Makers of garage-door and rolling-gate operators need a compact 12 V DC gear motor. It bolts to the operator's steel frame and turns a chain sprocket or belt pulley. The operator's controller starts it, reverses it by swapping its two supply leads, and provides the fuse, overload trip and limit switches. When the power is off, the door must stay where it is. The motor sits under the operator's own cover, safe from rain but not from dust, and must start on a winter morning. It is never serviced on a schedule.

The frame is flat and runs under the whole motor. It has a 30 mm hole for the output, with three M6 screws around it on a 50.8 mm circle. Existing sprockets have a 12 mm keyed bore and are held on by an M4 end screw.

| Need | Target or limit |
|---|---|
| Yearly volume | 50,000 |
| Factory cost | 14 euros at most |
| Running torque at the output | 6 N m |
| Speed at that torque | 35 to 50 rpm |
| Current at that torque | 10 A at most |
| Holding torque, power off | 5 N m |
| Duty | runs of up to 2 min, then 8 min rest |
| Sprocket load, 22 mm beyond the mounting face | 120 N across, 80 N along |
| Room on the frame, leads apart | 205 x 110 mm, 75 mm high |
| Mass | 1.7 kg at most |
| Output end | 12 h6, key DIN 6885 A 4 x 4 x 20 centred 22 mm beyond the face, M4 thread 10 mm deep |
| Mounting threads | M6, 12 mm deep |
| Surroundings | -20 to 50 °C, IP40 |

---

**What the door asks of the motor**

1. **Power.** 6 N m at about 42 rpm is 26 W at the sprocket. A gear that holds a door by friction wastes about half its input, so the armature must give at least 53 W. It is laid out for 60 W in short runs.

2. **Jam.** The controller needs time to trip, so the worm's thrust path and the wheel's teeth are also looked at for a stalled motor.

**Lying flat and holding the door**

3. **A worm gear, with the motor lying on the frame.** An in-line planetary motor would stand upright. The can alone is 100.5 mm long and the room is 75 mm high, so it doesn't fit. It would also need a brake to hold the door. A worm turns the drive through a right angle and can hold by friction.

4. **Ratio 50 in one stage.** A single-start worm of module 1 and 11.82 mm pitch diameter has a lead angle of asin(1/11.82) = 4.85°. With a 50-tooth wheel the gear centres are 5.91 + 25.09 = 31 mm apart. At a friction of 0.08 the mesh efficiency is tan 4.85° / tan 9.57° = 0.50. A steeper worm would waste less but hold less.

**A motor with two leads and a low price**

5. **Brushes and ferrite magnets.** Swapping two leads reverses a brushed motor with no electronics in it. Neodymium would make the can smaller, but the cost aim rules it out. Two ferrite arcs, 6.2 mm thick, face a core 44 mm across over a 0.5 mm gap. They are of grade Y30H-2, because ferrite is easiest to demagnetise in the cold. Whether a cold jam's 45 A weakens them has to be worked out.

6. **Winding.** Twelve coils of 16 turns give 384 conductors. At 0.35 T in the gap, a pole carries 0.35 x 2.27 x 22 x 36 mm² = 0.63 mWb, so the motor constant is 384 x 0.63 mWb / 2π = 0.0385 V s. With an estimated 0.29 ohm and 1 V lost at the brushes, 8 A gives (12 - 2.3 - 1) / 0.0385 = 226 rad/s, about 2,150 rpm. Torque is 0.31 N m, or about 0.27 after losses. At the output that is 0.27 x 50 x 0.5 = 6.8 N m, before friction in the output bushes.

7. **Can.** One drawn steel shell, 62 mm across with a 2.28 mm wall, holds the magnets, returns their flux and carries the rear bearing. Half a pole's flux over the whole 80.5 mm barrel is 0.315 mWb / (2.28 x 80.5 mm²) = 1.7 T. That is close to saturation, so the flux in item 6 is an upper figure.

**Where the worm's thrust goes**

8. **Thrust on the shaft's ends.** At 6 N m the tooth force is 6 / 0.0251 = 239 N, and the worm pushes along its shaft with the same force. With a warm winding, at 0.34 ohm, the motor stalls at 11 / 0.34 = 32 A. If friction at rest is about 0.16, the thrust is then 32 x 0.0385 / (0.00591 x tan 14.2°), or about 800 N. That is too much for a thin 6801 ball bearing, so the bearing floats and takes radial load only. The shaft's domed ends run on a hardened thrust screw one way and on a hardened pad in the can's tip the other way.

9. **Can joint.** Two M5 bolts pull on steel plates hooked into windows of the can. Each plate bridges from a post of the housing to the can wall, and about a third of the bolt's pull reaches the can. To keep the joint shut at 800 N, each bolt needs about 1.3 kN; 1.5 kN is set, a margin that the scatter of tightening can use up.

10. **Overhung worm.** The mesh lies 30.5 mm beyond the ball bearing's middle. A third bearing past the worm would have to line up with the other two. The 9.2 mm neck sees about 35 MPa at rated load, or 60 with the notch effect of its 1 mm fillet, where C45 endures over 200, so the third bearing is left out.

**A plastic wheel on a steel shaft**

11. **Acetal wheel.** Bronze would be stronger, but the cost aim favours acetal moulded straight onto the shaft's knurl and then hobbed. The steel thread is only 1.1 mm thick at the pitch line, which leaves 1.85 mm for the weaker acetal teeth.

12. **Output bearings.** Two 12 x 16 x 12 sintered bushes have their middles 13.8 mm apart. When sprocket pull and tooth force add up, the upper one carries (120 x 27.2 + 239 x 27.8) / 13.8 = 718 N, or 5 MPa. At 42 rpm that is 0.13 MPa m/s; an oil-filled bush takes about 1.8.

**Making it, 50,000 a year**

- Housing: die cast in A380. The can's spigot, the bearing seat and the thrust screw's hole are then machined in one line, because the air gap depends on the first two. The gear case has 1.5 to 2° of draft and walls of 3 to 4 mm, and the bearing seat has 0.4 to 0.8 mm of stock.
- Can: drawn from one blank, with the windows pierced after drawing.
- Cover, nut plates, brush guides, bush retainer, commutator bars and core sheets: stamped.
- Gasket and oil felt: die cut.
- Magnets: pressed, fired and ground. Brush springs: coiled from wire.
- Thrust pad and rear bush: pressed and sintered.
- Armature and output shafts: C45, turned, hardened and ground.
- Commutator body and brush plate: phenolic, moulded. Mounts and grommet: moulded rubber.
- Bought: ball bearing, output bushes, brushes, lip seal, circlip, key, washers, screws, nut, bolts, tape and leads.

**Order of assembly**

1. Press the output bushes into the housing.
2. Fit the grommet, then the brush gear with its leads already soldered on; its three rubber mounts are pulled through the bell.
3. Press bearing, commutator and core onto the armature shaft, wind it, skim the commutator and balance.
4. Hook the brushes back by their tails and slide the armature in.
5. Load the can with pad, rear bush, felt, retainer and magnets. Slide it on; a key at its rim allows one position only.
6. Drop in each nut plate, fit its bolt, then wind tape over the joint.
7. Run the thrust screw in until it touches, back it off an eighth of a turn (0.1 mm) and lock it.
8. Turn the wheel into mesh on its washer. Fit seal, washer, circlip and key.
9. Pack 25 ml of grease and close with gasket, cover and four screws.

**Check against the brief**

| Target | Verdict |
|---|---|
| 50,000 a year | the processes suit it; cycle times have to be worked out |
| Cost | not costed; served by ferrite, the one-piece can and the die casting, but bronze teeth and a cut-out add to it; all must be priced before release |
| 6 N m | to be tested; 6.8 calculated, before friction in the output bushes |
| 35 to 50 rpm | to be tested; about 42 calculated |
| 10 A | to be tested; about 8 calculated |
| Hold 5 N m | to be tested; at a friction of 0.08 the worm is just short of locking, so it relies on higher friction at rest and on the magnets' cogging; if it slips, it must get a smaller lead angle or a brake |
| Duty | to be tested; at 0.34 ohm, 21.8 W for 120 s into about 0.12 kg of copper is 57 K a run; protection against runs without their rest is missed |
| Shaft loads | bush pressure 5 MPa calculated, and 80 N / 139 mm² = 0.6 MPa on the hub's washer; wear to be tested |
| No scheduled service | not shown; the buyer must say how many runs a door makes, and brushes, thrust ends and teeth be tested for as many |
| Room | met: 183 x 98.5 mm of 205 x 110, 65 mm high of 75 |
| Mass | met: 1.5 kg of 1.7 |
| Output end, mounting | met: 12 h6, key centred 55 - 33 = 22 mm beyond the face, M4 10 mm deep; M6 12 mm deep on 50.8 mm, tower 23.4 mm across in the 30 mm hole |
| -20 to 50 °C, IP40 | missed in a jam at -20 or 50 °C, which could strip the wheel's teeth; the rest, starting included, is to be tested |

**Trade-offs and open points**

- In a jam, two teeth sharing 800 N see about 6 x 400 x 1.25 / (12 x 2.03²) = 61 MPa at the root, near acetal's yield at 20 °C and above it at 50 °C. The controller must trip quickly, and the teeth must change as below.
- The stall figures are for a warm winding. At -20 °C it falls to about 0.245 ohm and may draw 11 / 0.245 = 45 A. Thrust then nears 1.2 kN, which could overload the wheel's teeth. It also opens the can's joint: each bolt would need 1.3 x 1.2 / 0.8 = 1.95 kN, so its setting must rise above that by the scatter, once post, plate and can are shown to bear it. At 61 x 1.2 / 0.8 = 92 MPa acetal teeth could strip and let the door fall, so the wheel misses what a cold jam asks of it, and before release it must get bronze teeth. These still have to be worked out. Bronze gives less than acetal, so one tooth may take the whole load: 6 x 1200 x 1.25 / (12 x 2.03²) = 182 MPa. Straight bronze teeth would also touch the worm at little more than a point, and hollowed ones that wrap round it can't be turned into mesh along the output shaft, as in step 8. Alloy, tooth shape and order of assembly have to be settled together, and a trial must show that the friction still holds the door.
- Runs repeated without their rest can heat the winding by about 57 K each at only 8 A, which neither fuse nor overload trip notices, so the motor could burn. Protection against this is missed, and the motor must get a thermal cut-out before release. It can't ride on the turning winding, so it has to sit near the brushes, carry 8 A for 2 min, stand the 45 A of a cold stall and cool no faster than the winding does. Its type, place and trip point have to be found in heating trials. The model still has acetal teeth on the wheel and no cut-out.
- Only its press fit keeps the ball bearing on the shaft.
- Brush force, about 2 N when new, falls as the spring stretches from 4.8 to 8.8 mm over 4 mm of wear. Its turns and free length have to be chosen so that a worn brush still gets enough.
- The taped joint clears the frame by only 1 mm, so the frame must be flat there.

design.py (build123d, millimetres) builds the pieces and their assembly, and ends with product, the parts list, where each made piece names the folder of its shop programs. Its other words: bodies: what moves as one, the first standing still; joins: how the copies of a body hold; joints: a tree, each at 0 in the pose drawn; couples: gears, screws, belts and cables; order: each copy with the way it comes from, and how far; show: about six seconds of the product at work; stands: false if it is held, hung or bolted down; mounted: what a wall, door or bench holds; yearly: how many are made in a year; spec: the ratings, loads, sizes and flows of such a product; harnesses: wires and cables with their ends, holds and runs, cut to length; fills: oil, gas, sand, potting or vacuum in a vessel, not drawn; tolerances: datums, sizes and fits that matter, by piece. Part 1 of 2:

FILE: design.py
"""12 V permanent-magnet worm gear motor, lying with its cover up and its output shaft down."""
from functools import cache
from math import acos, asin, cos, degrees, hypot, pi, radians, sin, tan

from build123d import *


# Places along the motor count from the seats of the can bolts, heights from the motor's axis.
UP, DOWN = (Align.CENTER, Align.CENTER, Align.MIN), (Align.CENTER, Align.CENTER, Align.MAX)

# Can and field
CAN_R, CAN_T, JOINT, CAN_END, CAN_CORNER = 31, 2.28, -12, -92.5, 5
NOSE_R, NOSE_END, CONE_R, CONE_ANGLE, TIP_R, TIP_END = 12.5, -103.5, 8.8, 30, 5.8, -112.5
BORE_R = CAN_R - CAN_T
INDENT_ANGLE, INDENT_L, INDENT_W, INDENT_DEPTH = 35, 4, 3, 1.2
CAN_KEY_ANGLE = 300  # a third indent, at the rim, enters a notch of the spigot: the can fits one way round
FIELD_ANGLE = 30  # the middles of the magnets and the brushes lie on this one line
MAGNET_X, MAGNET_L, MAGNET_ARC, AIR_GAP, GLUE = -78, 44, 130, 0.5, 0.05
NUT_FACE, NUT_T, NUT_W, NUT_IN, NUT_PLAY = -17.4, 6.35, 14, 19, 0.3
POST_D, POST_IN, HEEL_R, POST_END = 9.6, 2, 21.2, NUT_FACE + 0.8  # a nut plate bridges from its post's heel to the can, like a strap clamp
LEDGE_END = NUT_FACE - 3.5  # it drops through its window onto the post's ledge, which lines it up with the bolt
BOLT_R, BOLT_D, BOLT_L, BOLT_HOLE, LOCK_T = 23.5, 5, 25, 5.5, 1.2
BAND_X, BAND_T, BAND_SKEW = -32, 0.3, 2.5
BALL_R, BALL_L, BALL_BAND_R, BALL_BAND, REAR_D = 7, 8, 6.85, 4.2, 8  # rear bush
BALL_X = NOSE_END - CONE_R / tan(radians(CONE_ANGLE)) + (CAN_T + BALL_R) / sin(radians(CONE_ANGLE))
RETAINER_T, FINGERS, FINGER_TIP, FINGER_ROOT, FINGER_GAP, BARB, FELT_T = 0.3, 8, 6.1, 8.9, 2, 0.15, 3
RETAINER_X = BALL_X + (BALL_R**2 - FINGER_TIP**2) ** 0.5 - 0.1
THRUST_X, THRUST_D, THRUST_T, THRUST_STEM = -105, 8.5, 1.5, 5.5  # thrust pad in the can's tip

# Armature
# It runs in the rear bush and the ball bearing, and the worm overhangs. The worm's thrust (240 N rated, about 800 at stall)
# goes through the shaft's domed ends: into the thrust pad one way, into the thrust screw the other. The ball bearing floats.
END_FLOAT, DOME_R, PLAY, TIGHT = 0.1, 25, 0.03, 0.03
SHAFT_REAR, REAR_L, SHAFT_TIP, TIP_D = THRUST_X + END_FLOAT / 2, 15, 51, 6
CORE_BORE, COMM_BORE, SHAFT_D, COLLAR_D = 10, 11, 12, 14.3  # each seat ends at a shoulder
CORE_X, CORE_L, CORE_R, SLOTS, TOOTH_W, SLOT_IN, SLOT_OUT, SLOT_MOUTH = -74, 36, 22, 12, 2.6, 10.5, 20.3, 2.2
COIL_TURNS, WIRE_D, LINING, HEAD_L = 16, 0.75, 0.15, 11
BAR_X, BAR_L, BAR_W, BAR_T, BAR_BEND, COMM_R, SKIM, SKIM_L = -24, 13, 5, 1.21, 1, 11, 0.2, 15
TANG_W, TANG_ROOT, TANG_L, TANG_ANGLE, COMM_BODY_R, COMM_LIP = 1.9, 0.6, 1.3, 140, 10.5, 4
COMM_END = BAR_X + BAR_L + COMM_LIP
BEARING_X, BEARING_D, BEARING_W = 0.5, 21, 5  # 6801
BEARING_SEAT_D = SHAFT_D + 0.005  # the middle of 12 k5: this fit alone keeps the inner ring on its collar
COLLAR_X = BEARING_X + BEARING_W
SEAT_END = COLLAR_X + 1  # room for the can's scatter in depth

# Worm and wheel
WHEEL = (33.5, -31)
MODULE, TEETH, PRESSURE, BACKLASH, WORM_PITCH_D = 1, 50, 14.5, 0.2, 11.82
THREAD_T = 1.1  # the steel thread is thin, to leave the acetal teeth thick
LEAD_ANGLE = degrees(asin(MODULE / WORM_PITCH_D))
LEAD = pi * MODULE / cos(radians(LEAD_ANGLE))
WORM_D, WORM_ROOT = WORM_PITCH_D + 2 * MODULE, WORM_PITCH_D - 2.5 * MODULE
ROOT_W, TOOTH_T = LEAD - THREAD_T - 2.5 * MODULE * tan(radians(PRESSURE)), LEAD - THREAD_T - BACKLASH
NECK_X, WORM_X, WORM_END, NECK_D, NECK_FILLET = 17, 22.5, 44, 9.2, 1
WHEEL_PITCH_R = TEETH * LEAD / 2 / pi
FACE, HUB_D, HUB_L, WEB, RIM_IN, WHEEL_RIBS, WHEEL_RIB_T = 12, 19.5, 14, 3, 22.2, 12, 1.8

# Output
OUT_D, OUT_END, KEY_W, KEY_L, KEY_DEPTH, KEY_Z = 12, -68, 4, 20, 2.5, -55  # DIN 6885 A 4 x 4 x 20
END_D, END_THREAD, END_DEPTH = OUT_D - 0.005, 4, 10  # the keyed end is 12 h6, tapped M4 to keep a hub on
KNURL_D, KNURL_L, OUT_TOP, TOP_D = 12.5, 11, 8, 11
RING_T, GROOVE_W, GROOVE_D = 1, 1.1, 11.5  # DIN 471
BUSH_D, BUSH_L, SEAL_W, SEAL_IN, SEAL_ROOM, SHIM_D, SHIM_T, END_PLAY = 16, 12, 3, 0.8, 4.2, 18, 1, 0.3
SET_D, SET_L = 5, 12

# Cover and gasket
CASE_R, CASE_LEFT, CASE_RIGHT, CASE_BACK, CASE_CUT = 35.5, 10, 56.5, 17, (7.5, 6)
LUGS, LUG_W, LUG_CORNER, BLEND = [(41.5, -35), (41.5, -145), (40.8, 41)], 17, 4, 1.5
COVER_T, GASKET_T, GASKET_W, SQUEEZE, LAND_D = 1.21, 1, 5.5, 0.22, 6
SCREW_D, SCREW_L, SCREW_HOLE, PIN_D, PIN_HOLE, PIN_H = 4, 8, 4.4, 4, 4.4, 3


def polar(r, angle, about=(0, 0)):
    return about[0] + r * cos(radians(angle)), about[1] + r * sin(radians(angle))


SCREWS = [(21, 11.5), polar(35.5, 38, WHEEL), polar(36, -41, WHEEL), polar(36, -139, WHEEL)]
PINS = [(13.6, 11.5), polar(36.2, -29, WHEEL)]

# Housing
RIM, WALL, DRAFT, DRAFT_IN, ROOT, STOCK = 14, 3, 1.5, 2, 0.7, 0.4
FLOOR, RIM_W, SCREW_DEPTH, LEAD_IN = -9, 3.5, 10, 0.4
BELL_R, BELL_IN, BELL_FLOOR, BELL_CROWN, SPIGOT_L, SPIGOT_R = 31.7, 26.8, -3, 2, 3, BORE_R - 0.05
NECK_R, PAD_L, PAD_W, PAD_Z, RIB_Y, RIB_T, RIB_H = 13.5, 6.2, 23, (-11.5, 16), 15.3, 2.6, 10
PASSAGE_D, PASSAGE_END, TIP_BOSS_W, NUT_SEAT, NUT_ROOM, SEAT_D = 16.5, 27, 13, 59.5, 14, 10
TOWER_TOP, TOWER_END, TOWER_D = -HUB_L / 2 - SHIM_T, -38, 24.5
FOOT_Z, FOOT_D, FOOT_CIRCLE, FOOT_START, FOOT_THREAD, FOOT_DEPTH = -33, 13.2, 50.8, 40, 6, 15
FEET = [polar(FOOT_CIRCLE / 2, FOOT_START + 120 * k, WHEEL) for k in range(3)]
TOWER_MIDDLE = (TOWER_TOP + STOCK + TOWER_END) / 2
CLIP_Z, COVER_Z = TOWER_END - END_PLAY - SHIM_T - RING_T, RIM + GASKET_T - SQUEEZE

# Brush gear and leads
MOUNT_R, MOUNT_ANGLES, MOUNT_D, MOUNT_NECK, MOUNT_HOLE, BARB_D, TAIL_D, TAIL_END = 22.5, (-5, 115, 235), 6.5, 4.3, 3.8, 5.6, 3, 14.5
PLATE_X, PLATE_T, PLATE_R, PLATE_HOLE = -12.6, 1.6, 25.6, 24
BRUSH_W, BRUSH_L, BRUSH_PLAY, BRAID_D = 6, 9, 0.25, 1.4
GUIDE_T, GUIDE_BEND, GUIDE_IN, GUIDE_BACK, GUIDE_SLOT, TAB_R, TAB_W, TAB_L = 0.46, 0.4, 12.5, 24.8, 2, 19, 4, 2.5
GUIDE_W = BRUSH_W + BRUSH_PLAY
SPRING_D, SPRING_WIRE, SPRING_L = 5, 0.35, GUIDE_BACK - COMM_R - BRUSH_L
GROMMET_ANGLE, GROMMET_W, GROMMET_LIP, GROMMET_X, NOTCH_W, NOTCH_END = 143, 6.7, 1, JOINT - 1, 6, -3.6
LEAD_D, LEAD_HOLE, LEAD_X = 3, 2.5, (-6, -9.6)


def slope(angle):
    return tan(radians(angle))


def ring(outer, inner, length):
    """A plain bush, washer or spring, standing on z = 0."""
    with BuildPart() as p:
        Cylinder(outer / 2, length, align=UP)
        Cylinder(inner / 2, length, align=UP, mode=Mode.SUBTRACT)
    return p.part


def turned(points):
    """A solid of revolution about Z from (radius, z) corners."""
    with BuildPart() as p:
        with BuildSketch(Plane.XZ):
            Polygon(*points, align=None)
        revolve(axis=Axis.Z)
    return p.part


def cone(d, z, depth, draft):
    """A drafted post or core pin, d across at z, that narrows over depth (upward if positive)."""
    return turned([(0, z), (d / 2, z), (d / 2 - abs(depth) * slope(draft), z + depth), (0, z + depth)])


# ---------------------------------------------------------------- can and field
def can_body(inset):
    """All that lies within the can's outer skin, or within a skin that is inset from it."""
    cone_end = NOSE_END - (CONE_R - TIP_R) / slope(CONE_ANGLE)
    outer, tight = CAN_T + 1, 1
    corners = [(TIP_R, TIP_END), (TIP_R, cone_end), (CONE_R, NOSE_END), (NOSE_R, NOSE_END), (NOSE_R, CAN_END), (CAN_R, CAN_END)]
    with BuildPart() as p:
        with BuildSketch(Plane.XZ) as s:
            Polygon(*corners, (CAN_R, 0), (-CAN_R, 0), *[(-r, z) for r, z in reversed(corners)], align=None)
            for (r, z), radius in zip(corners, (outer - 0.3, 2 * tight, tight, outer - 0.3, 2 * tight, CAN_CORNER)):
                fillet([v for v in s.vertices() if hypot(abs(v.X) - r, v.Y - z) < 0.01], radius)
            if inset:
                offset(amount=-inset)
            split(bisect_by=Plane.YZ)
        revolve(axis=Axis.Z)
    return p.part


@cache
def make_drawn_can():
    with BuildPart() as p:
        add(can_body(0))
        add(can_body(CAN_T), mode=Mode.SUBTRACT)
        split(bisect_by=Plane.XY.offset(JOINT), keep=Keep.BOTTOM)
        with Locations((0, 0, NUT_FACE)):  # windows for the nut plates
            Box(NUT_W + NUT_PLAY, 3 * CAN_R, NUT_T + NUT_PLAY, mode=Mode.SUBTRACT, align=DOWN)
    return p.part


def make_can():
    """Two lanced indents stop the magnets, and one keys the rim."""
    with BuildPart() as p:
        add(make_drawn_can())
        for angle, x in ((INDENT_ANGLE, MAGNET_X), (INDENT_ANGLE + 180, MAGNET_X), (CAN_KEY_ANGLE, JOINT)):
            for r, mode in ((BORE_R, Mode.ADD), (CAN_R, Mode.SUBTRACT)):
                with BuildSketch(Plane.XZ.rotated((0, 0, angle))):
                    Polygon((r + 0.1, x), (r - INDENT_DEPTH, x), (r + 0.1, x - INDENT_L), align=None)
                extrude(amount=INDENT_W / 2, both=True, mode=mode)
    return p.part


def make_magnet(stock=0.0):
    """Magnetised in the can: one faces the core with its north pole, the other with its south."""
    with BuildPart() as p:
        with BuildSketch(Plane.XZ.rotated((0, 0, -MAGNET_ARC / 2))):
            inner, outer = CORE_R + AIR_GAP - stock, BORE_R - GLUE + stock
            Polygon((inner, 0), (outer, 0), (outer, MAGNET_L), (inner, MAGNET_L), align=None)
        revolve(axis=Axis.Z, revolution_arc=MAGNET_ARC)
        chamfer(p.edges().filter_by(Axis.Z), 0.8)
    return p.part


def nut_outline():
    with BuildSketch() as s:
        with Locations((NUT_IN, 0)):
            Rectangle(CAN_R, NUT_W, align=(Align.MIN, Align.CENTER))
        Circle(CAN_R, mode=Mode.INTERSECT)
        fillet(s.vertices().group_by(Axis.X)[0], 3)
        fillet(s.vertices().filter_by_position(Axis.X, BORE_R, CAN_R - 0.1), 0.5)
    return s.face()


def make_nut_plate():
    with BuildPart() as p:
        extrude(nut_outline(), NUT_T)
        with Locations((BOLT_R, 0)):
            Hole(BOLT_D / 2)
    return p.part


def make_rear_bush(bore=REAR_D):
    """Sized, and filled with oil."""
    with BuildPart() as p:
        Sphere(BALL_R)
        Cylinder(BALL_BAND_R, BALL_L, mode=Mode.INTERSECT)
        Cylinder(BALL_BAND_R, BALL_BAND)
        Hole(bore / 2)
    return p.part


def make_thrust_pad():
    """Stands on the floor of the can's tip; its head is wider than the bush's bore, so it can't fall out."""
    with BuildPart() as p:
        Cylinder(THRUST_D / 2, THRUST_T, align=DOWN)
        Cylinder(THRUST_STEM / 2, THRUST_X - TIP_END - CAN_T, align=DOWN)
        fillet(p.edges().filter_by_position(Axis.Z, -THRUST_T - 0.01, -THRUST_T + 0.01).sort_by(SortBy.LENGTH)[0], 0.6)
    return p.part


def make_retainer():
    """Pushed in until its fingers press the bush into the cone with 150 N; its barbs lock at that depth. Both bend back, but lie flat here"""
    with BuildPart() as p:
        with BuildSketch():
            Circle(NOSE_R - CAN_T + BARB)
            with PolarLocations(NOSE_R - CAN_T + 0.2, FINGERS, start_angle=180 / FINGERS):
                SlotOverall(4.4, 2, rotation=90, mode=Mode.SUBTRACT)
            Circle(FINGER_TIP, mode=Mode.SUBTRACT)
            with PolarLocations(FINGER_ROOT - 2, FINGERS):
                SlotOverall(4, FINGER_GAP, mode=Mode.SUBTRACT)
        extrude(amount=RETAINER_T)
    return p.part


def make_felt():
    """Soaked in oil; it hugs the bush, to feed it."""
    return ring(2 * (NOSE_R - CAN_T) - 0.2, 2 * BALL_BAND_R - 0.6, FELT_T)


def make_band():
    """Tape over the joint and the nut plates, drawn back to pass the gear case and the leads."""
    skin = [(CAN_R, BAND_X), (CAN_R, JOINT - 2), (BELL_R, JOINT), (BELL_R, 1)]
    with BuildPart() as p:
        add(turned(skin + [(r + BAND_T, z) for r, z in reversed(skin)]))
        split(bisect_by=Plane.XY.offset(-1.7).rotated((0, -BAND_SKEW, 0)), keep=Keep.BOTTOM)
        with Locations(Rot(0, 0, GROMMET_ANGLE) * Pos(BELL_R, 0, GROMMET_X)):
            Box(4, GROMMET_W + 2 * GROMMET_LIP, -GROMMET_X, align=UP, mode=Mode.SUBTRACT)
    return p.part


# ---------------------------------------------------------------- armature
def dome(r):
    """How far a domed end of the armature shaft has fallen back at that radius."""
    return DOME_R - (DOME_R**2 - r**2) ** 0.5


def make_armature_shaft():
    """Only the core's seat is knurled; its crests rise about 0.1, and are not drawn"""
    rear, tip, core, comm, seat = (REAR_D - PLAY) / 2, TIP_D / 2, (CORE_BORE + TIGHT) / 2, (COMM_BORE + TIGHT) / 2, BEARING_SEAT_D / 2
    step, core_end, out = SHAFT_REAR + REAR_L, CORE_X + CORE_L, WORM_D / 2 + 0.1
    half = ROOT_W / 2 + (out - WORM_ROOT / 2) * slope(PRESSURE)
    with BuildSketch(Plane.XZ) as gap:
        Polygon((WORM_ROOT / 2, -ROOT_W / 2), (out, -half), (out, half), (WORM_ROOT / 2, ROOT_W / 2), align=None)
    one_turn = sweep(gap.sketch, Helix(LEAD, LEAD, WORM_PITCH_D / 2), is_frenet=True)
    with BuildPart() as p:
        with BuildSketch(Plane.XZ) as s:
            with BuildLine():
                side = Polyline((rear - 0.5, SHAFT_REAR + dome(rear - 0.5)), (rear, SHAFT_REAR + 1), (rear, step), (core - 0.4, step), (core, step + 0.7),
                                (core, core_end), (comm - 0.15, core_end), (comm, core_end + 0.6), (comm, COMM_END), (seat - 0.15, COMM_END), (seat, COMM_END + 0.6),
                                (seat, COLLAR_X), (COLLAR_D / 2, COLLAR_X), (COLLAR_D / 2, NECK_X), (NECK_D / 2, NECK_X), (NECK_D / 2, WORM_X), (WORM_D / 2, WORM_X),
                                (WORM_D / 2, WORM_END - 2), (WORM_D / 2 - 2, WORM_END), (tip, WORM_END), (tip, SHAFT_TIP - 1), (tip - 0.5, SHAFT_TIP - dome(tip - 0.5)))
                RadiusArc(side @ 1, (0, SHAFT_TIP), -DOME_R)
                Line((0, SHAFT_TIP), (0, SHAFT_REAR))
                RadiusArc((0, SHAFT_REAR), side @ 0, -DOME_R)
            make_face()
            fillet(s.vertices().sort_by_distance((NECK_D / 2, NECK_X))[0], NECK_FILLET)
        revolve(axis=Axis.Z)
        for k in range(-4, 4):
            add(Pos(0, 0, WHEEL[0] + k * LEAD) * one_turn, mode=Mode.SUBTRACT)
    return p.part


def slot_outline(inset=0.0):
    with BuildSketch() as s:
        Circle(SLOT_OUT - inset)
        Circle(SLOT_IN + inset, mode=Mode.SUBTRACT)
        with PolarLocations(0, SLOTS, start_angle=180 / SLOTS):
            Rectangle(CORE_R, TOOTH_W + 2 * inset, align=(Align.MIN, Align.CENTER), mode=Mode.SUBTRACT)
        fillet(s.vertices(), 1.2 - inset)
    return s.sketch


def make_core(bore=CORE_BORE):
    with BuildPart() as p:
        with BuildSketch():
            Circle(CORE_R)
            add(slot_outline(), mode=Mode.SUBTRACT)
            with PolarLocations(CORE_R, SLOTS):
                Rectangle(6, SLOT_MOUTH, mode=Mode.SUBTRACT)
            Circle(bore / 2, mode=Mode.SUBTRACT)
        extrude(amount=CORE_L)
    return p.part


def make_winding():
    """The room that twelve coils fill; each spans five teeth, and ends in the hooks of the two bars before its middle."""
    front, hooks, out, hole = CORE_L, BAR_X - CORE_X, SLOT_OUT, COMM_BORE / 2 + 1.5
    with BuildPart() as p:
        extrude(slot_outline(LINING), CORE_L)
        with BuildSketch(Plane.XZ) as s:
            Polygon((hole, -HEAD_L), (out, -HEAD_L), (out, 0), (hole, 0), align=None)
            Polygon((hole, front), (out, front), (out, front + 7), (COMM_R + 3.6, hooks - 1.5), (COMM_R + 3.6, hooks + 0.3), (COMM_R + 0.2, hooks + 0.3),
                    (COMM_R + 0.2, hooks - COMM_LIP - 0.5), (hole, hooks - COMM_LIP - 2), align=None)
            fillet([v for v in s.vertices() if abs(v.X - out) < 0.01 and not -1 < v.Y < front + 1], 6)
        revolve(axis=Axis.Z)
        with PolarLocations(0, SLOTS):
            add(Pos(0, 0, hooks) * make_commutator_bar(), mode=Mode.SUBTRACT)
    return p.part


@cache
def make_commutator_bar(skimmed=True):
    """Copper strip; a claw at each end is bent back into the resin, and the wire's hook stands beside the first."""
    middle, bend, aside = COMM_R + SKIM - BAR_T / 2, BAR_BEND + BAR_T / 2, (BAR_W - TANG_W) / 2
    with BuildPart() as p:
        with Locations((middle, 0, 0)):
            Box(BAR_T, BAR_W, BAR_L, align=UP)
        for y, z, way, angle in ((aside, 0, -1, TANG_ANGLE), (-aside, 0, -1, -TANG_ANGLE), (0, BAR_L, 1, TANG_ANGLE)):
            with BuildLine(Plane.XZ.offset(-y)) as path:
                root = Line((middle, z), (middle, z + way * TANG_ROOT))
                arc = JernArc(root @ 1, root % 1, bend, angle)
                PolarLine(arc @ 1, TANG_L, direction=arc % 1)
            with BuildSketch(Plane.XY.offset(z)):
                with Locations((middle, y)):
                    Rectangle(BAR_T, TANG_W)
            sweep(path=path.line)
        if skimmed:
            add(ring(2 * COMM_R + 2, 2 * COMM_R, SKIM_L), mode=Mode.SUBTRACT)
    return p.part


def make_commutator_body(bore=COMM_BORE):
    with BuildPart() as p:
        add([cone(2 * COMM_BODY_R, 0, length, 0.6) for length in (BAR_L + COMM_LIP, -COMM_LIP)])
        Hole(bore / 2)
        with PolarLocations(0, SLOTS):
            add(make_commutator_bar(), mode=Mode.SUBTRACT)
    return p.part


# ---------------------------------------------------------------- brush gear
def make_brush_plate():
    with BuildPart() as p:
        with BuildSketch():
            Circle(PLATE_R)
            Circle(PLATE_HOLE / 2, mode=Mode.SUBTRACT)
            with PolarLocations(BOLT_R + 2, 2, start_angle=90):
                SlotOverall(POST_D + 2 * POST_IN + 5, POST_D + 1, mode=Mode.SUBTRACT)
            with PolarLocations(MOUNT_R + 2, 3, start_angle=MOUNT_ANGLES[0]):
                SlotCenterToCenter(4, MOUNT_HOLE, mode=Mode.SUBTRACT)
            with PolarLocations(PLATE_R + 1, 1, start_angle=GROMMET_ANGLE):
                RectangleRounded(6, GROMMET_W + 2 * GROMMET_LIP + 1, 1, mode=Mode.SUBTRACT)
            with PolarLocations(TAB_R, 2, start_angle=FIELD_ANGLE):
                with GridLocations(0, GUIDE_W + GUIDE_T + 0.5, 1, 2):
                    Rectangle(TAB_W + 0.3, GUIDE_T + 0.6, mode=Mode.SUBTRACT)
        extrude(amount=PLATE_T)
    return p.part


def make_brush_guide(tabs_straight=False):
    """Stands on the plate at z = 0; its two tabs pass through the plate and are bent over."""
    half, top, outer = GUIDE_W / 2 + GUIDE_T, GUIDE_W + GUIDE_T, GUIDE_BEND + GUIDE_T
    length = GUIDE_BACK - GUIDE_BEND - 0.6 - GUIDE_IN
    with BuildPart() as p:
        with BuildSketch(Plane.YZ.offset(GUIDE_IN)):
            RectangleRounded(2 * half, 2 * top, outer)
            RectangleRounded(GUIDE_W, 2 * GUIDE_W, GUIDE_BEND, mode=Mode.SUBTRACT)
            split(bisect_by=Plane.XZ, keep=Keep.BOTTOM)
        extrude(amount=length)
        with BuildSketch(Plane.XZ):  # back wall, the spring's seat
            RectangleRounded(2 * (GUIDE_BACK + GUIDE_T), 2 * top, outer)
            RectangleRounded(2 * GUIDE_BACK, 2 * GUIDE_W, GUIDE_BEND, mode=Mode.SUBTRACT)
            with Locations((GUIDE_IN + length, 0.3)):
                Rectangle(GUIDE_W, top, align=(Align.MIN, Align.MIN), mode=Mode.INTERSECT)
        extrude(amount=GUIDE_W / 2 - GUIDE_BEND - 0.2, both=True)
        with BuildSketch(Plane.XY.offset(GUIDE_W)):  # way for the brush's tail
            with Locations((GUIDE_IN, 0)):
                SlotOverall(2 * (COMM_R + BRUSH_L - GUIDE_IN), GUIDE_SLOT)
        extrude(amount=GUIDE_T, mode=Mode.SUBTRACT)
        with BuildSketch(Plane.YZ.offset(TAB_R)):
            inner, deep = GUIDE_W / 2, -PLATE_T - GUIDE_T
            if tabs_straight:
                Polygon((inner, 0), (inner, deep - TAB_L), (half, deep - TAB_L), (half, 0), align=None)
            else:
                Polygon((inner, 0), (inner, deep), (half + TAB_L, deep), (half + TAB_L, -PLATE_T), (half, -PLATE_T), (half, 0), align=None)
            mirror(about=Plane.YZ)
        extrude(amount=TAB_W / 2, both=True)
    return p.part


def make_brush():
    with BuildPart() as p:
        with Locations((COMM_R + BRUSH_L, 0, 0)):
            Box(BRUSH_L + 1, BRUSH_W, BRUSH_W, align=(Align.MAX, Align.CENTER, Align.MIN))
        chamfer(p.edges().filter_by(Axis.X), 0.4)
        Hole(COMM_R)
    return p.part


def make_brush_tail():
    """Copper braid from the brush, through the guide's slot, to the guide's roof."""
    start, end, roof = COMM_R + BRUSH_L - 2, GUIDE_BACK - 2, GUIDE_W + GUIDE_T - BRUSH_PLAY / 2
    with BuildPart() as p:
        with BuildLine(Plane.XZ) as path:
            FilletPolyline((start, BRUSH_W), (start, roof + 5), (end, roof + 5), (end, roof), radius=2.3)
        with BuildSketch(Plane.XY.offset(BRUSH_W)):
            with Locations((start, 0)):
                Circle(BRAID_D / 2)
        sweep(path=path.line)
    return p.part


def make_mount():
    """Rubber post of the brush plate; its tail pulls the barb through the bell."""
    body, neck, tail, front = MOUNT_D / 2, MOUNT_NECK / 2, TAIL_D / 2, BELL_CROWN * (1 - MOUNT_R / (BELL_R + 2))
    return turned([(0, PLATE_X - 1.5), (body, PLATE_X - 1.5), (body, PLATE_X), (neck, PLATE_X), (neck, PLATE_X + PLATE_T), (body, PLATE_X + PLATE_T),
                   (body, BELL_FLOOR), (neck, BELL_FLOOR), (neck, front), (BARB_D / 2, front), (BARB_D / 2, front + 0.6), (tail, front + 2.4),
                   (tail, TAIL_END), (tail / 2, TAIL_END), (tail / 2, TAIL_END + 1), (0, TAIL_END + 1)])


def make_grommet():
    """Squeezed into the bell's notch by the can's rim, it grips the leads; it has a lip on each side of the wall."""
    with BuildPart() as p:
        with BuildSketch(Plane.XY.offset(GROMMET_X)):
            with Locations((BELL_IN - 1.9, 0)):
                RectangleRounded(BELL_R - BELL_IN + 3.7, GROMMET_W + 2 * GROMMET_LIP, 1, align=(Align.MIN, Align.CENTER))
            with BuildSketch(mode=Mode.SUBTRACT):
                Circle(BELL_R)
                Circle(BELL_IN - 0.2, mode=Mode.SUBTRACT)
                Rectangle(3 * BELL_R, GROMMET_W, mode=Mode.SUBTRACT)
        extrude(amount=NOTCH_END - GROMMET_X)
        with BuildSketch(Plane.YZ):
            with Locations(*[(0, x) for x in LEAD_X]):
                Circle(LEAD_HOLE / 2)
        extrude(amount=2 * BELL_R, mode=Mode.SUBTRACT)
    return p.part


# ---------------------------------------------------------------- gearbox
@cache
def case_outline(lugs=True):
    with BuildSketch() as s:
        Polygon((CASE_LEFT, -20), (CASE_RIGHT, -20), (CASE_RIGHT, CASE_BACK - CASE_CUT[1]), (CASE_RIGHT - CASE_CUT[0], CASE_BACK), (CASE_LEFT, CASE_BACK), align=None)
        fillet(s.vertices().group_by(Axis.Y)[1], BLEND)
        fillet(s.vertices().group_by(Axis.Y)[-1], LUG_CORNER)
        with Locations(WHEEL):
            Circle(CASE_R)
        for reach, angle in LUGS if lugs else []:
            with Locations(Pos(WHEEL) * Rot(0, 0, angle) * Pos(reach - LUG_W / 2, 0)):
                RectangleRounded(LUG_W, LUG_W, LUG_CORNER)
        offset(amount=BLEND)
        offset(amount=-BLEND)
    return s.face()


def room_outline(rim):
    """Inside a rim of that width, and clear of the corner that carries a pin and a screw."""
    left, right, back = CASE_LEFT + rim, CASE_RIGHT - rim, CASE_BACK - rim
    corner_x, corner_y = SCREWS[0][0] + rim + 0.8, SCREWS[0][1] - rim - 0.8
    with BuildSketch() as s:
        Polygon((left, -20), (right, -20), (right, back - CASE_CUT[1] + 1.5), (right - CASE_CUT[0] + 1.5, back),
                (corner_x, back), (corner_x, corner_y), (left, corner_y), align=None)
        with Locations(WHEEL):
            Circle(CASE_R - rim)
        fillet([v for v in s.vertices() if v.Y > -20], BLEND)
    return s.face()


def cover_face():
    with BuildSketch() as s:
        add(case_outline())
        with Locations(*SCREWS):
            Circle(SCREW_HOLE / 2, mode=Mode.SUBTRACT)
        with Locations(*PINS):
            Circle(PIN_HOLE / 2, mode=Mode.SUBTRACT)
    return s.face()


def make_cover():
    with BuildPart() as p:
        extrude(cover_face(), COVER_T)
    return p.part


def make_gasket():
    with BuildPart() as p:
        with BuildSketch():
            add(cover_face())
            add(room_outline(GASKET_W), mode=Mode.SUBTRACT)
            with Locations(*SCREWS):
                Circle(LAND_D / 2 + 0.2, mode=Mode.SUBTRACT)
        extrude(amount=GASKET_T)
    return p.part


ALONG = Plane.YZ.location  # lays a piece's z along the motor


def drafted(face, z, depth, draft=DRAFT):
    """A wall or pocket that has this outline at z and narrows over depth (upward if positive)."""
    with BuildPart() as p:
        extrude(face, abs(depth), taper=draft)
    return Pos(0, 0, z) * (p.part if depth > 0 else p.part.mirror(Plane.XY))


def lead_in(d, z, way):
    """The cast mouth of a bore that takes a bush, seal or bearing."""
    return cone(d + 2 * LEAD_IN, z, way * (LEAD_IN + STOCK) / slope(30), 30)


@cache
def gear_room():
    """The wheel's pocket and the worm's trough, less the tower's boss that stands in the pocket, and with hollows over the feet."""
    with BuildPart() as p:
        add(drafted(room_outline(RIM_W), RIM, FLOOR - RIM, DRAFT_IN))
        fillet(p.edges().group_by(Axis.Z)[0], ROOT)
        with Locations(WHEEL):
            add(cone(TOWER_D - 3, FLOOR, TOWER_TOP + STOCK - FLOOR, 20), mode=Mode.SUBTRACT)
        with Locations(*FEET):
            add(cone(FOOT_D / 2, FLOOR, -5, 5))
    return p.part


@cache
def bell_room():
    """The brush recess, the cored bearing seat, the worm's passage, and the notches for the grommet and the can's key."""
    mouth, seat, floor_r = JOINT - SPIGOT_L, BEARING_D / 2 - STOCK, BELL_IN - 0.5
    with BuildPart() as p:
        add(turned([(0, mouth), (BELL_IN, mouth), (floor_r, BELL_FLOOR - 0.5), (floor_r - 0.5, BELL_FLOOR), (seat + 0.1, BELL_FLOOR),
                    (seat - 0.4, SEAT_END - STOCK), (PASSAGE_D / 2, SEAT_END - STOCK), (PASSAGE_D / 2 - 0.8, PASSAGE_END), (0, PASSAGE_END)]))
        add(lead_in(BEARING_D, BELL_FLOOR, 1))
        for angle, width, end, reach in ((GROMMET_ANGLE, NOTCH_W, NOTCH_END, BELL_R + 1), (CAN_KEY_ANGLE, INDENT_W + 1, JOINT + 0.3, BORE_R + 0.6)):
            with BuildSketch(Plane.YZ.rotated((0, 0, angle))):
                top, bottom = width / 2 - 0.4, width / 2 + 0.1
                Polygon((-bottom, mouth), (bottom, mouth), (top, end), (-top, end), align=None)
            extrude(amount=reach)
    return ALONG * p.part


@cache
def make_casting():
    """The housing as it leaves the die, parted at the motor's axis."""
    under = FLOOR - WALL
    with BuildPart() as p:
        with BuildSketch(Plane.XY) as s:  # bell, spigot and neck
            Polygon((JOINT - SPIGOT_L, 0), (JOINT - SPIGOT_L, SPIGOT_R + STOCK - 0.1), (JOINT - STOCK, SPIGOT_R + STOCK), (JOINT - STOCK, BELL_R),
                    (0.1, BELL_R), (BELL_CROWN, 0), align=None)
            fillet(s.vertices().group_by(Axis.Y)[-1].sort_by(Axis.X)[-1], 1.5)
            Rectangle(CASE_LEFT + WALL, NECK_R, align=(Align.MIN, Align.MIN))
        revolve(axis=Axis.X)
        add(drafted(case_outline(), 0, RIM))
        add(drafted(case_outline(False), 0, under))
        with BuildSketch(mode=Mode.PRIVATE) as pad:
            RectangleRounded(2 * PAD_L + 0.6, PAD_W, 1.5)
        add([drafted(pad.face(), 0, z) for z in PAD_Z])
        with BuildSketch(mode=Mode.PRIVATE) as web:  # where the gear case runs into the bell
            with Locations((-1, -PAD_W / 2 + 1)):
                Rectangle(PAD_L, BELL_R / 2, align=(Align.MIN, Align.MAX))
        add([drafted(web.face(), 0, z) for z in (RIM, under)])
        with Locations(WHEEL):  # relief for the cover
            add(cone(2 * CASE_R + 2, BELL_R, RIM - BELL_R, DRAFT), mode=Mode.SUBTRACT)
        with BuildSketch(mode=Mode.PRIVATE) as rib:
            with Locations((CASE_LEFT / 2 + 1, RIB_Y)):
                Rectangle(CASE_LEFT + 4, RIB_T)
        add([drafted(rib.face(), 0, z) for z in (RIB_H, -RIB_H)])
        with Locations((CASE_LEFT / 2, NECK_R, 0)):
            Box(CASE_LEFT + 2, 4, WALL)
        with Locations(ALONG):  # boss of the thrust screw
            add(cone(TIP_BOSS_W, CASE_RIGHT - WALL, NUT_SEAT + STOCK - CASE_RIGHT + WALL, 0))
        with Locations(*SCREWS):  # lands on which the screws clamp the cover
            add(cone(LAND_D, RIM, COVER_Z - RIM, 5))
        with Locations(*PINS):
            add(turned([(0, RIM), (PIN_D / 2 + 0.05, RIM), (PIN_D / 2 - 0.05, RIM + PIN_H - 0.4), (PIN_D / 2 - 0.45, RIM + PIN_H), (0, RIM + PIN_H)]))
        with Locations(WHEEL):  # tower, mounting bosses and their ribs
            add(cone(TOWER_D, under, TOWER_END - under, DRAFT))
        with Locations(*FEET):
            add(cone(FOOT_D, under, FOOT_Z - STOCK - under, DRAFT))
        with BuildSketch(mode=Mode.PRIVATE) as ribs:
            with Locations(WHEEL):
                with PolarLocations(FOOT_CIRCLE / 3, 3, start_angle=FOOT_START):
                    Rectangle(FOOT_CIRCLE / 3, WALL + 0.3)
        add([drafted(rib, under, FOOT_Z + 6 - under) for rib in ribs.faces()])
        fillet([e for wire in p.faces().filter_by_position(Axis.Z, under - 0.01, under + 0.01).sort_by(SortBy.AREA)[-1].inner_wires() for e in wire.edges()], ROOT)
        add(gear_room(), mode=Mode.SUBTRACT)
        add(bell_room(), mode=Mode.SUBTRACT)
        add(upper_pins() + lower_pins(), mode=Mode.SUBTRACT)
        with BuildSketch(mode=Mode.PRIVATE) as post:
            SlotCenterPoint((-POST_IN / 2, 0), (0, 0), POST_D)
        with Locations(ALONG):  # cored posts round the can bolts
            with PolarLocations(BOLT_R, 2, start_angle=90):
                add(drafted(post.face(), BELL_FLOOR + 1, LEDGE_END - BELL_FLOOR - 1, 2.5))
                add(cone(BOLT_HOLE - 0.4, LEDGE_END, 14, 2), mode=Mode.SUBTRACT)
    return p.part


def upper_pins():
    """Cored leads of the output bore and the cover screws."""
    bore = cone(BUSH_D - STOCK, TOWER_TOP + STOCK, TOWER_MIDDLE - TOWER_TOP - STOCK, 2.5) + lead_in(BUSH_D + STOCK, TOWER_TOP + STOCK, -1)
    return [Pos(WHEEL) * bore, *[Pos(at) * cone(2.9, COVER_Z, -7, 3.5) for at in SCREWS]]


def lower_pins():
    """Cored leads of the output bore and the mounting threads, and holes that thin the corner"""
    bore = cone(BUSH_D - STOCK, TOWER_END, TOWER_MIDDLE - TOWER_END, 2.5) + lead_in(BUSH_D, TOWER_END, 1)
    return [Pos(WHEEL) * bore, *[Pos(at) * cone(4.7, FOOT_Z - STOCK, 13, 2.8) for at in FEET],
            *[Pos(x + 0.6, y + 0.5) * cone(5, FLOOR - WALL, depth, DRAFT_IN) for (x, y), depth in ((PINS[0], 17), (SCREWS[0], 12))]]


def drilled(d, z, depth, angle=140):
    """A hole from z over depth (upward if positive) that ends in a drill's point."""
    point = d / 2 / slope(angle / 2) * (1 if depth > 0 else -1)
    return turned([(0, z), (d / 2, z), (d / 2, z + depth), (0, z + depth + point)])


def make_housing():
    with BuildPart() as p:
        add(make_casting())
        with Locations(ALONG):  # spigot, bearing seat and thrust screw, in one line
            add(Pos(0, 0, JOINT - SPIGOT_L) * ring(2 * BELL_R + 2, 2 * SPIGOT_R, SPIGOT_L), mode=Mode.SUBTRACT)
            add(cone(BEARING_D, BELL_FLOOR, SEAT_END - BELL_FLOOR, 0), mode=Mode.SUBTRACT)
            add(cone(SET_D, WORM_END, 20, 0), mode=Mode.SUBTRACT)
            add(cone(NUT_ROOM, NUT_SEAT, 10, 0), mode=Mode.SUBTRACT)
            with PolarLocations(BOLT_R, 2, start_angle=90):
                with Locations((NUT_IN - BOLT_R, 0, NUT_FACE), (HEEL_R - BOLT_R, 0, POST_END)):
                    Box(POST_D, POST_D, NUT_T, align=(Align.MIN, Align.CENTER, Align.MAX), mode=Mode.SUBTRACT)
                add(cone(BOLT_HOLE, NUT_FACE, -NUT_FACE, 0), mode=Mode.SUBTRACT)
                add(cone(SEAT_D, 0, BELL_CROWN, 0), mode=Mode.SUBTRACT)
            with PolarLocations(MOUNT_R, 3, start_angle=MOUNT_ANGLES[0]):
                add(cone(MOUNT_HOLE, BELL_FLOOR, BELL_CROWN - BELL_FLOOR, 0), mode=Mode.SUBTRACT)
        with Locations(WHEEL):
            add(cone(BUSH_D, TOWER_END, -TOWER_END, 0), mode=Mode.SUBTRACT)
            add(cone(TOWER_D, TOWER_TOP, STOCK, 0), mode=Mode.SUBTRACT)
        with Locations(*SCREWS):
            add(cone(SCREW_D, COVER_Z, RIM - SCREW_L - COVER_Z, 0), mode=Mode.SUBTRACT)
            add(drilled(3.3, RIM, -SCREW_DEPTH), mode=Mode.SUBTRACT)
        with Locations(*FEET):
            add(cone(FOOT_D, FOOT_Z, -STOCK, 0), mode=Mode.SUBTRACT)
            add(cone(FOOT_THREAD, FOOT_Z, 2 * FOOT_THREAD, 0), mode=Mode.SUBTRACT)
            add(drilled(5, FOOT_Z, FOOT_DEPTH), mode=Mode.SUBTRACT)
    return p.part


def wheel_body(rim):
    """Hub, web and ribs inside that rim, moulded on the output shaft's knurl."""
    with BuildPart() as p:
        add([rim, *(cone(HUB_D, 0, side * HUB_L / 2, 1) for side in (1, -1))])
        for side in (1, -1):
            with BuildSketch(Plane.XZ) as s:
                Polygon((HUB_D / 2 - 0.2, side * HUB_L), (HUB_D / 2 - 0.1, side * WEB / 2), (RIM_IN, side * WEB / 2), (RIM_IN + 0.3, side * HUB_L), align=None)
                fillet(s.vertices(), 1)
            revolve(axis=Axis.Z, mode=Mode.SUBTRACT)
        with BuildSketch(mode=Mode.PRIVATE) as ribs:
            with PolarLocations(HUB_D / 2 - 1, WHEEL_RIBS):
                Rectangle(RIM_IN + 1.5 - HUB_D / 2, WHEEL_RIB_T, align=(Align.MIN, Align.CENTER))
        add([drafted(rib, 0, side * (FACE / 2 - 1), 1) for rib in ribs.faces() for side in (1, -1)])
    return p.part


def make_worm_wheel():
    """Helical involute teeth at the worm's lead angle, one pointing along +y; acetal gives under the thread, so that two or three share the load."""
    pressure = radians(PRESSURE)
    base = WHEEL_PITCH_R * cos(pressure)
    radii = (WHEEL_PITCH_R - 1.25 * MODULE, WHEEL_PITCH_R, WHEEL_PITCH_R + MODULE)
    twist = degrees(FACE * slope(LEAD_ANGLE) / WHEEL_PITCH_R)
    halves = [degrees(TOOTH_T / 2 / WHEEL_PITCH_R + tan(pressure) - pressure - tan(a) + a) for a in (acos(min(base / r, 1)) for r in radii)]
    with BuildSketch(Plane.XY.offset(-FACE / 2)) as teeth:
        with BuildLine():
            for k in range(TEETH):
                mid = 90 - twist / 2 + k * 360 / TEETH
                rise, fall = ([polar(r, mid + side * h) for r, h in zip(radii, halves)] for side in (-1, 1))
                ThreePointArc(*rise)
                Line(rise[2], fall[2])
                ThreePointArc(*fall)
                Line(fall[0], polar(radii[0], mid + 360 / TEETH - halves[0]))
        make_face()
    return wheel_body(Solid.extrude_linear_with_rotation(teeth.sketch.face(), (0, 0, 0), (0, 0, FACE), twist)) - make_output_shaft()


@cache
def make_output_shaft():
    """The wheel's seat has a diamond knurl, which is not drawn"""
    end, r, seat, half = END_D / 2, (OUT_D - PLAY) / 2, KNURL_D / 2, KNURL_L / 2
    with BuildPart() as p:
        add(turned([(0, OUT_END), (end - 0.8, OUT_END), (end, OUT_END + 0.8), (end, CLIP_Z), (r, CLIP_Z), (r, -half - 0.5), (seat, -half),
                    (seat, half), (TOP_D / 2, half + 0.75), (TOP_D / 2, OUT_TOP), (0, OUT_TOP)]))
        with Locations((0, 0, CLIP_Z)):
            add(ring(OUT_D + 1, GROOVE_D, GROOVE_W), mode=Mode.SUBTRACT)
        add([cone(END_THREAD, OUT_END, END_DEPTH, 0), drilled(3.3, OUT_END, END_DEPTH + 3), cone(END_THREAD + 1, OUT_END, 1, 30)], mode=Mode.SUBTRACT)
        with BuildSketch(Plane.XZ.offset(OUT_D / 2 - KEY_DEPTH)):
            with Locations((0, KEY_Z)):  # keyway DIN 6885, P9
                SlotOverall(KEY_L, KEY_W - TIGHT, rotation=90)
        extrude(amount=KEY_W, mode=Mode.SUBTRACT)
    return p.part


# ---------------------------------------------------------------- bought parts
def make_key():
    with BuildPart() as p:
        with BuildSketch(Plane.XZ):
            SlotOverall(KEY_L, KEY_W, rotation=90)
        extrude(amount=KEY_W)
    return p.part


def make_lock_washer():
    with BuildPart() as p:
        add(ring(9.2, 5.1, LOCK_T))
        Box(9.2, 0.6, LOCK_T, align=(Align.MIN, Align.CENTER, Align.MIN), mode=Mode.SUBTRACT)
    return p.part


def make_circlip():
    with BuildPart() as p:
        with BuildSketch():
            with Locations((-0.3, 0)):
                Circle(GROOVE_D / 2 + 1.8)
            with GridLocations(0, 4.4, 1, 2):
                with Locations((GROOVE_D / 2 + 1.3, 0)):
                    Circle(1.7)
                    Circle(0.85, mode=Mode.SUBTRACT)
            Circle(GROOVE_D / 2, mode=Mode.SUBTRACT)
            Rectangle(OUT_D, 1.6, align=(Align.MIN, Align.CENTER), mode=Mode.SUBTRACT)
        extrude(amount=RING_T)
    return p.part


def hexagon(across_flats, height):
    corner = across_flats / 3**0.5
    with BuildPart() as p:
        with BuildSketch():
            RegularPolygon(corner, 6)
        extrude(amount=height)
        add(turned([(0, 0), (across_flats / 2, 0), (corner + 0.1, 0.5), (corner + 0.1, height - 0.5), (across_flats / 2, height), (0, height)]), mode=Mode.INTERSECT)
    return p.part


def make_bolt():
    with BuildPart() as p:
        add(hexagon(8, 3.5))
        Cylinder(BOLT_D / 2, BOLT_L, align=DOWN)
    return p.part


def make_lock_nut():
    with BuildPart() as p:
        add(hexagon(8, 2.5))
        Hole(SET_D / 2)
    return p.part


def make_set_screw():
    with BuildPart() as p:
        Cylinder(SET_D / 2, SET_L, align=DOWN)
        chamfer(p.edges().sort_by(Axis.Z)[0], 0.6)
        with BuildSketch():
            RegularPolygon(1.25, 6, major_radius=False)
        extrude(amount=-3, mode=Mode.SUBTRACT)
    return p.part


def make_cover_screw():
    with BuildPart() as p:
        Cylinder(3.5, 2.6, align=UP)
        fillet(p.edges().sort_by(Axis.Z)[-1], 1.6)
        Cylinder(SCREW_D / 2, SCREW_L, align=DOWN)
        for plane in (Plane.XZ, Plane.YZ):
            with BuildSketch(plane):
                Polygon((-2.2, 2.6), (-0.7, 0.3), (0.7, 0.3), (2.2, 2.6), align=None)
            extrude(amount=0.5, both=True, mode=Mode.SUBTRACT)
        add(cone(2.4, 2.6, -2, 20), mode=Mode.SUBTRACT)
    return p.part


def make_seal():
    """Its lip points into the gearbox."""
    out, lip = BUSH_D / 2 + 0.05, OUT_D / 2 - 0.1
    return turned([(lip + 0.5, 0), (out, 0), (out, SEAL_W), (out - 0.8, SEAL_W), (out - 0.8, 0.9), (lip + 0.9, 0.9), (lip + 0.5, SEAL_W - 0.4), (lip, SEAL_W - 0.7)])


# ---------------------------------------------------------------- assembly
AXIS_Z = -OUT_END
GEARBOX = Pos(0, 0, AXIS_Z)


def motor(x, angle=0, r=0):
    """The place x along the motor and r from its axis, at an angle from +y toward +z."""
    return GEARBOX * ALONG * Rot(0, 0, angle) * Pos(r, 0, x)


def output(z):
    return GEARBOX * Pos(*WHEEL, z)


def on_plate(angle):
    return motor(PLATE_X, angle) * Rot(180, 0, 0)

if __name__ == "__main__":
    magnet, nut_plate, bolt, bar, mount = make_magnet(), make_nut_plate(), make_bolt(), make_commutator_bar(), make_mount()
    guide, brush, tail, screw = make_brush_guide(), make_brush(), make_brush_tail(), make_cover_screw()
    spring, bush, shim = ring(SPRING_D, SPRING_D - 2 * SPRING_WIRE, SPRING_L), ring(BUSH_D + TIGHT, OUT_D, BUSH_L), ring(SHIM_D, OUT_D + 0.1, SHIM_T)
    lock_washer, poles, bolts = make_lock_washer(), (FIELD_ANGLE, FIELD_ANGLE + 180), (90, 270)
    assembly = Compound(children=[
        GEARBOX * make_housing(),  # Housing-1
        GEARBOX * Pos(0, 0, RIM - SQUEEZE / 2) * make_gasket(),  # Gasket-1
        GEARBOX * Pos(0, 0, COVER_Z) * make_cover(),  # Cover-1
        *[GEARBOX * Pos(*at, COVER_Z + COVER_T) * Rot(0, 0, 20 * k) * screw for k, at in enumerate(SCREWS)],  # Cover screw
        motor(0) * make_can(),  # Can-1
        motor(0) * make_band(),  # Band-1
        *[motor(MAGNET_X, a) * magnet for a in poles],  # Magnet
        *[motor(NUT_FACE - NUT_T, a) * nut_plate for a in bolts],  # Nut plate
        *[motor(0, a, BOLT_R) * lock_washer for a in bolts],  # Lock washer
        *[motor(LOCK_T, a, BOLT_R) * bolt for a in bolts],  # Can bolt
        motor(THRUST_X) * make_thrust_pad(),  # Thrust pad-1
        motor(BALL_X) * make_rear_bush(),  # Rear bush-1
        motor(RETAINER_X - FELT_T) * make_felt(),  # Oil felt-1
        motor(RETAINER_X) * make_retainer(),  # Bush retainer-1
        motor(0, 180) * make_armature_shaft(),  # Armature shaft-1
        motor(CORE_X) * make_core(),  # Core-1
        motor(CORE_X) * make_winding(),  # Winding-1
        motor(BAR_X) * make_commutator_body(),  # Commutator body-1
        *[motor(BAR_X, k * 360 / SLOTS) * bar for k in range(SLOTS)],  # Commutator bar
        motor(BEARING_X) * ring(14.9, SHAFT_D, BEARING_W),  # Bearing inner ring-1
        motor(BEARING_X) * ring(BEARING_D, 15, BEARING_W),  # Bearing outer ring-1
        motor(PLATE_X) * make_brush_plate(),  # Brush plate-1
        *[on_plate(a) * guide for a in poles],  # Brush guide
        *[on_plate(a) * Pos(0, 0, BRUSH_PLAY / 2) * brush for a in poles],  # Brush
        *[on_plate(a) * Pos(0, 0, BRUSH_PLAY / 2) * tail for a in poles],  # Brush tail
        *[on_plate(a) * Pos(COMM_R + BRUSH_L, 0, GUIDE_W / 2) * Rot(0, 90, 0) * spring for a in poles],  # Brush spring
        *[motor(0, a, MOUNT_R) * mount for a in MOUNT_ANGLES],  # Rubber mount
        motor(0, GROMMET_ANGLE) * make_grommet(),  # Grommet-1
        motor(SHAFT_TIP + END_FLOAT / 2 + SET_L) * make_set_screw(),  # Thrust screw-1
        motor(NUT_SEAT) * make_lock_nut(),  # Lock nut-1
        output(0) * make_worm_wheel(),  # Worm wheel-1
        output(0) * make_output_shaft(),  # Output shaft-1
        *[output(z) * bush for z in (TOWER_TOP - BUSH_L, TOWER_END + SEAL_ROOM)],  # Output bush
        *[output(z) * shim for z in (TOWER_TOP, CLIP_Z + RING_T)],  # Thrust washer
        output(TOWER_END + SEAL_IN) * make_seal(),  # Shaft seal-1
        output(CLIP_Z) * make_circlip(),  # Circlip-1
        output(KEY_Z) * Pos(0, KEY_DEPTH - OUT_D / 2, 0) * make_key(),  # Key-1
    ])


def made(folder, material, finish, **more):
    return {"folder": folder, "material": material, "finish": finish, **more}


def bought(name, material, finish, grams, **more):
    return {"bought": name, "material": material, "finish": finish, "grams": grams, **more}


def put(*copies, way=None, travel=0, **more):
    return {"put": list(copies), **({"from": list(way), "travel": travel} if way else {}), **more}


def spot(place):
    return tuple(round(v, 2) for v in place.position)


def outward(angle):
    return 0, *polar(1, angle)


def lead(colour, net, guide, side, heading, x, inside, outside, lengths):
    """A lead from the tab of a brush guide, through the grommet, to its open end."""
    angle = FIELD_ANGLE + 180 * (guide - 1)
    tab = motor(PLATE_X + PLATE_T + LEAD_D / 2, angle, TAB_R) * Pos(0, side * (GUIDE_W / 2 + 2))
    curve = Spline(spot(motor(x, GROMMET_ANGLE, BELL_R + 2)), *outside, tangents=(outward(GROMMET_ANGLE), (-1, 0.6, 0)), tangent_scalars=(1, 1))
    hanging = [[round(v, 1) for v in curve @ ((k / 20) ** 1.4)] for k in range(2, 20)]
    return {"name": f"{colour.title()} lead", "after": "@brush gear",
            "ends": {"tab": {"on": f"Brush guide-{guide}", "by": "solder", "at": spot(tab), "out": outward(heading)},
                     "free": {"by": "open", "at": outside[-1], "out": [1, -0.6, 0]}},
            "holds": {"grommet": {"by": "Grommet-1", "at": spot(motor(x, GROMMET_ANGLE, BELL_R - 2.5)), "along": outward(GROMMET_ANGLE)}},
            "runs": [{"via": ["tab", lengths[0], *inside, "grommet"], "dressed": True},
                     {"via": ["grommet", lengths[1], *hanging, "free"], "dressed": True}],  # outside it hangs loose
            "wires": [[net, "tab.1", "free.1", f"1.5 mm2 {colour}", AMPS]]}


VOLTS, AMPS = 12, 8
PX, NX, PZ, NZ = (1, 0, 0), (-1, 0, 0), (0, 0, 1), (0, 0, -1)
BARS = [f"Commutator bar-{k + 1}" for k in range(SLOTS)]
COVER_SCREWS = [f"Cover screw-{k + 1}" for k in range(len(SCREWS))]
MOUNTS = [f"Rubber mount-{k + 1}" for k in range(len(MOUNT_ANGLES))]

product = {
    "name": "DC worm gear motor 12 V 60 W",
    "yearly": 50000,
    "pieces": {
        "Housing": made("housing", "aluminium A380", "aluminium"),
        "Gasket": made("gasket", "cork", "#8a5a34 plastic"),
        "Cover": made("cover", "galvanised steel DX51D", "zinc steel"),
        "Can": made("can", "steel DC01", "black paint"),
        "Magnet": made("magnet", "ceramic ferrite magnet", "ferrite"),  # motor grade Y30H-2, HcJ 310 kA/m or more
        "Nut plate": made("nut_plate", "mild steel S235", "zinc steel", threads=[{"male": False, "d": BOLT_D, "pitch": 0.8, "from": [BOLT_R, 0, 0], "to": [BOLT_R, 0, NUT_T]}]),
        "Rear bush": made("rear_bush", "sintered bronze", "bronze"),
        "Oil felt": made("oil_felt", "felt", "#d8d2c0 plastic"),
        "Bush retainer": made("bush_retainer", "spring steel", "blackened steel", flexible=True),
        "Armature shaft": made("armature_shaft", "steel C45", "steel"),
        "Core": made("core", "electrical steel M400-50A", "steel"),
        "Winding": made("winding", "copper winding", "copper"),
        "Commutator body": made("commutator_body", "bakelite", "#3a2a20 plastic"),
        "Commutator bar": made("commutator_bar", "copper", "copper"),
        "Brush plate": made("brush_plate", "bakelite", "#3a2a20 plastic"),
        "Brush guide": made("brush_guide", "brass C260", "brass", set=True),
        "Brush spring": made("brush_spring", "stainless steel 304", "steel"),
        "Rubber mount": made("rubber_mount", "rubber NBR", "black rubber"),
        "Grommet": made("grommet", "rubber NBR", "black rubber"),
        "Thrust pad": made("thrust_pad", "sintered steel", "steel"),
        "Worm wheel": made("worm_wheel", "acetal (POM)", "white plastic"),
        "Output shaft": made("output_shaft", "steel C45", "steel"),
        "Cover screw": bought("pan head screw M4x8, cross recess, JIS B1111, with locking patch", "steel", "zinc steel", 1.3,
                              threads=[{"male": True, "d": SCREW_D, "pitch": 0.7, "from": [0, 0, 0], "to": [0, 0, -SCREW_L]}]),
        "Can bolt": {"bought": "ISO4017 M5x25", "material": "steel", "finish": "brass"},  # yellow zinc, like its washer
        "Lock washer": bought("spring lock washer DIN 127 B5", "spring steel", "brass", 0.4),
        "Thrust screw": {"bought": "ISO4026 M5x12"},
        "Lock nut": {"bought": "ISO4035 M5"},
        "Band": bought("PVC sealing tape, 32 wide", "PVC", "black plastic", 2, flexible=True),
        "Bearing inner ring": {"bought": "BEARING 6801"},  # sealed on both sides (2RS), clearance C3
        "Bearing outer ring": {"bought": "BEARING 6801"},
        "Brush": bought("copper-graphite brush 6 x 6 x 9 with tail, 10 A", "graphite", "dark grey paint", 1.3),
        "Brush tail": bought("copper-graphite brush 6 x 6 x 9 with tail, 10 A", "copper", "copper", 0.1, flexible=True),
        "Output bush": bought("oil-filled sintered bush ISO 2795 12 x 16 x 12", "sintered bronze", "bronze", 7),
        "Thrust washer": bought("shim washer DIN 988 12 x 18 x 1", "steel", "steel", 1),
        "Shaft seal": bought("radial lip seal G 12 x 16 x 3", "rubber NBR", "black rubber", 0.6),
        "Circlip": bought("circlip DIN 471 12 x 1", "spring steel", "blackened steel", 0.5, flexible=True),
        "Key": bought("parallel key DIN 6885 A 4 x 4 x 20", "steel", "steel", 2.4),
    },
    "bodies": {
        "frame": ["Housing-1"],  # the brushes slide 4 inward as they wear, and the thrust screw is turned once to set it
        "armature": ["Armature shaft-1", "Core-1", "Winding-1", "Commutator body-1", *BARS, "Bearing inner ring-1"],
        "output": ["Output shaft-1", "Worm wheel-1", "Circlip-1", "Key-1"],
    },
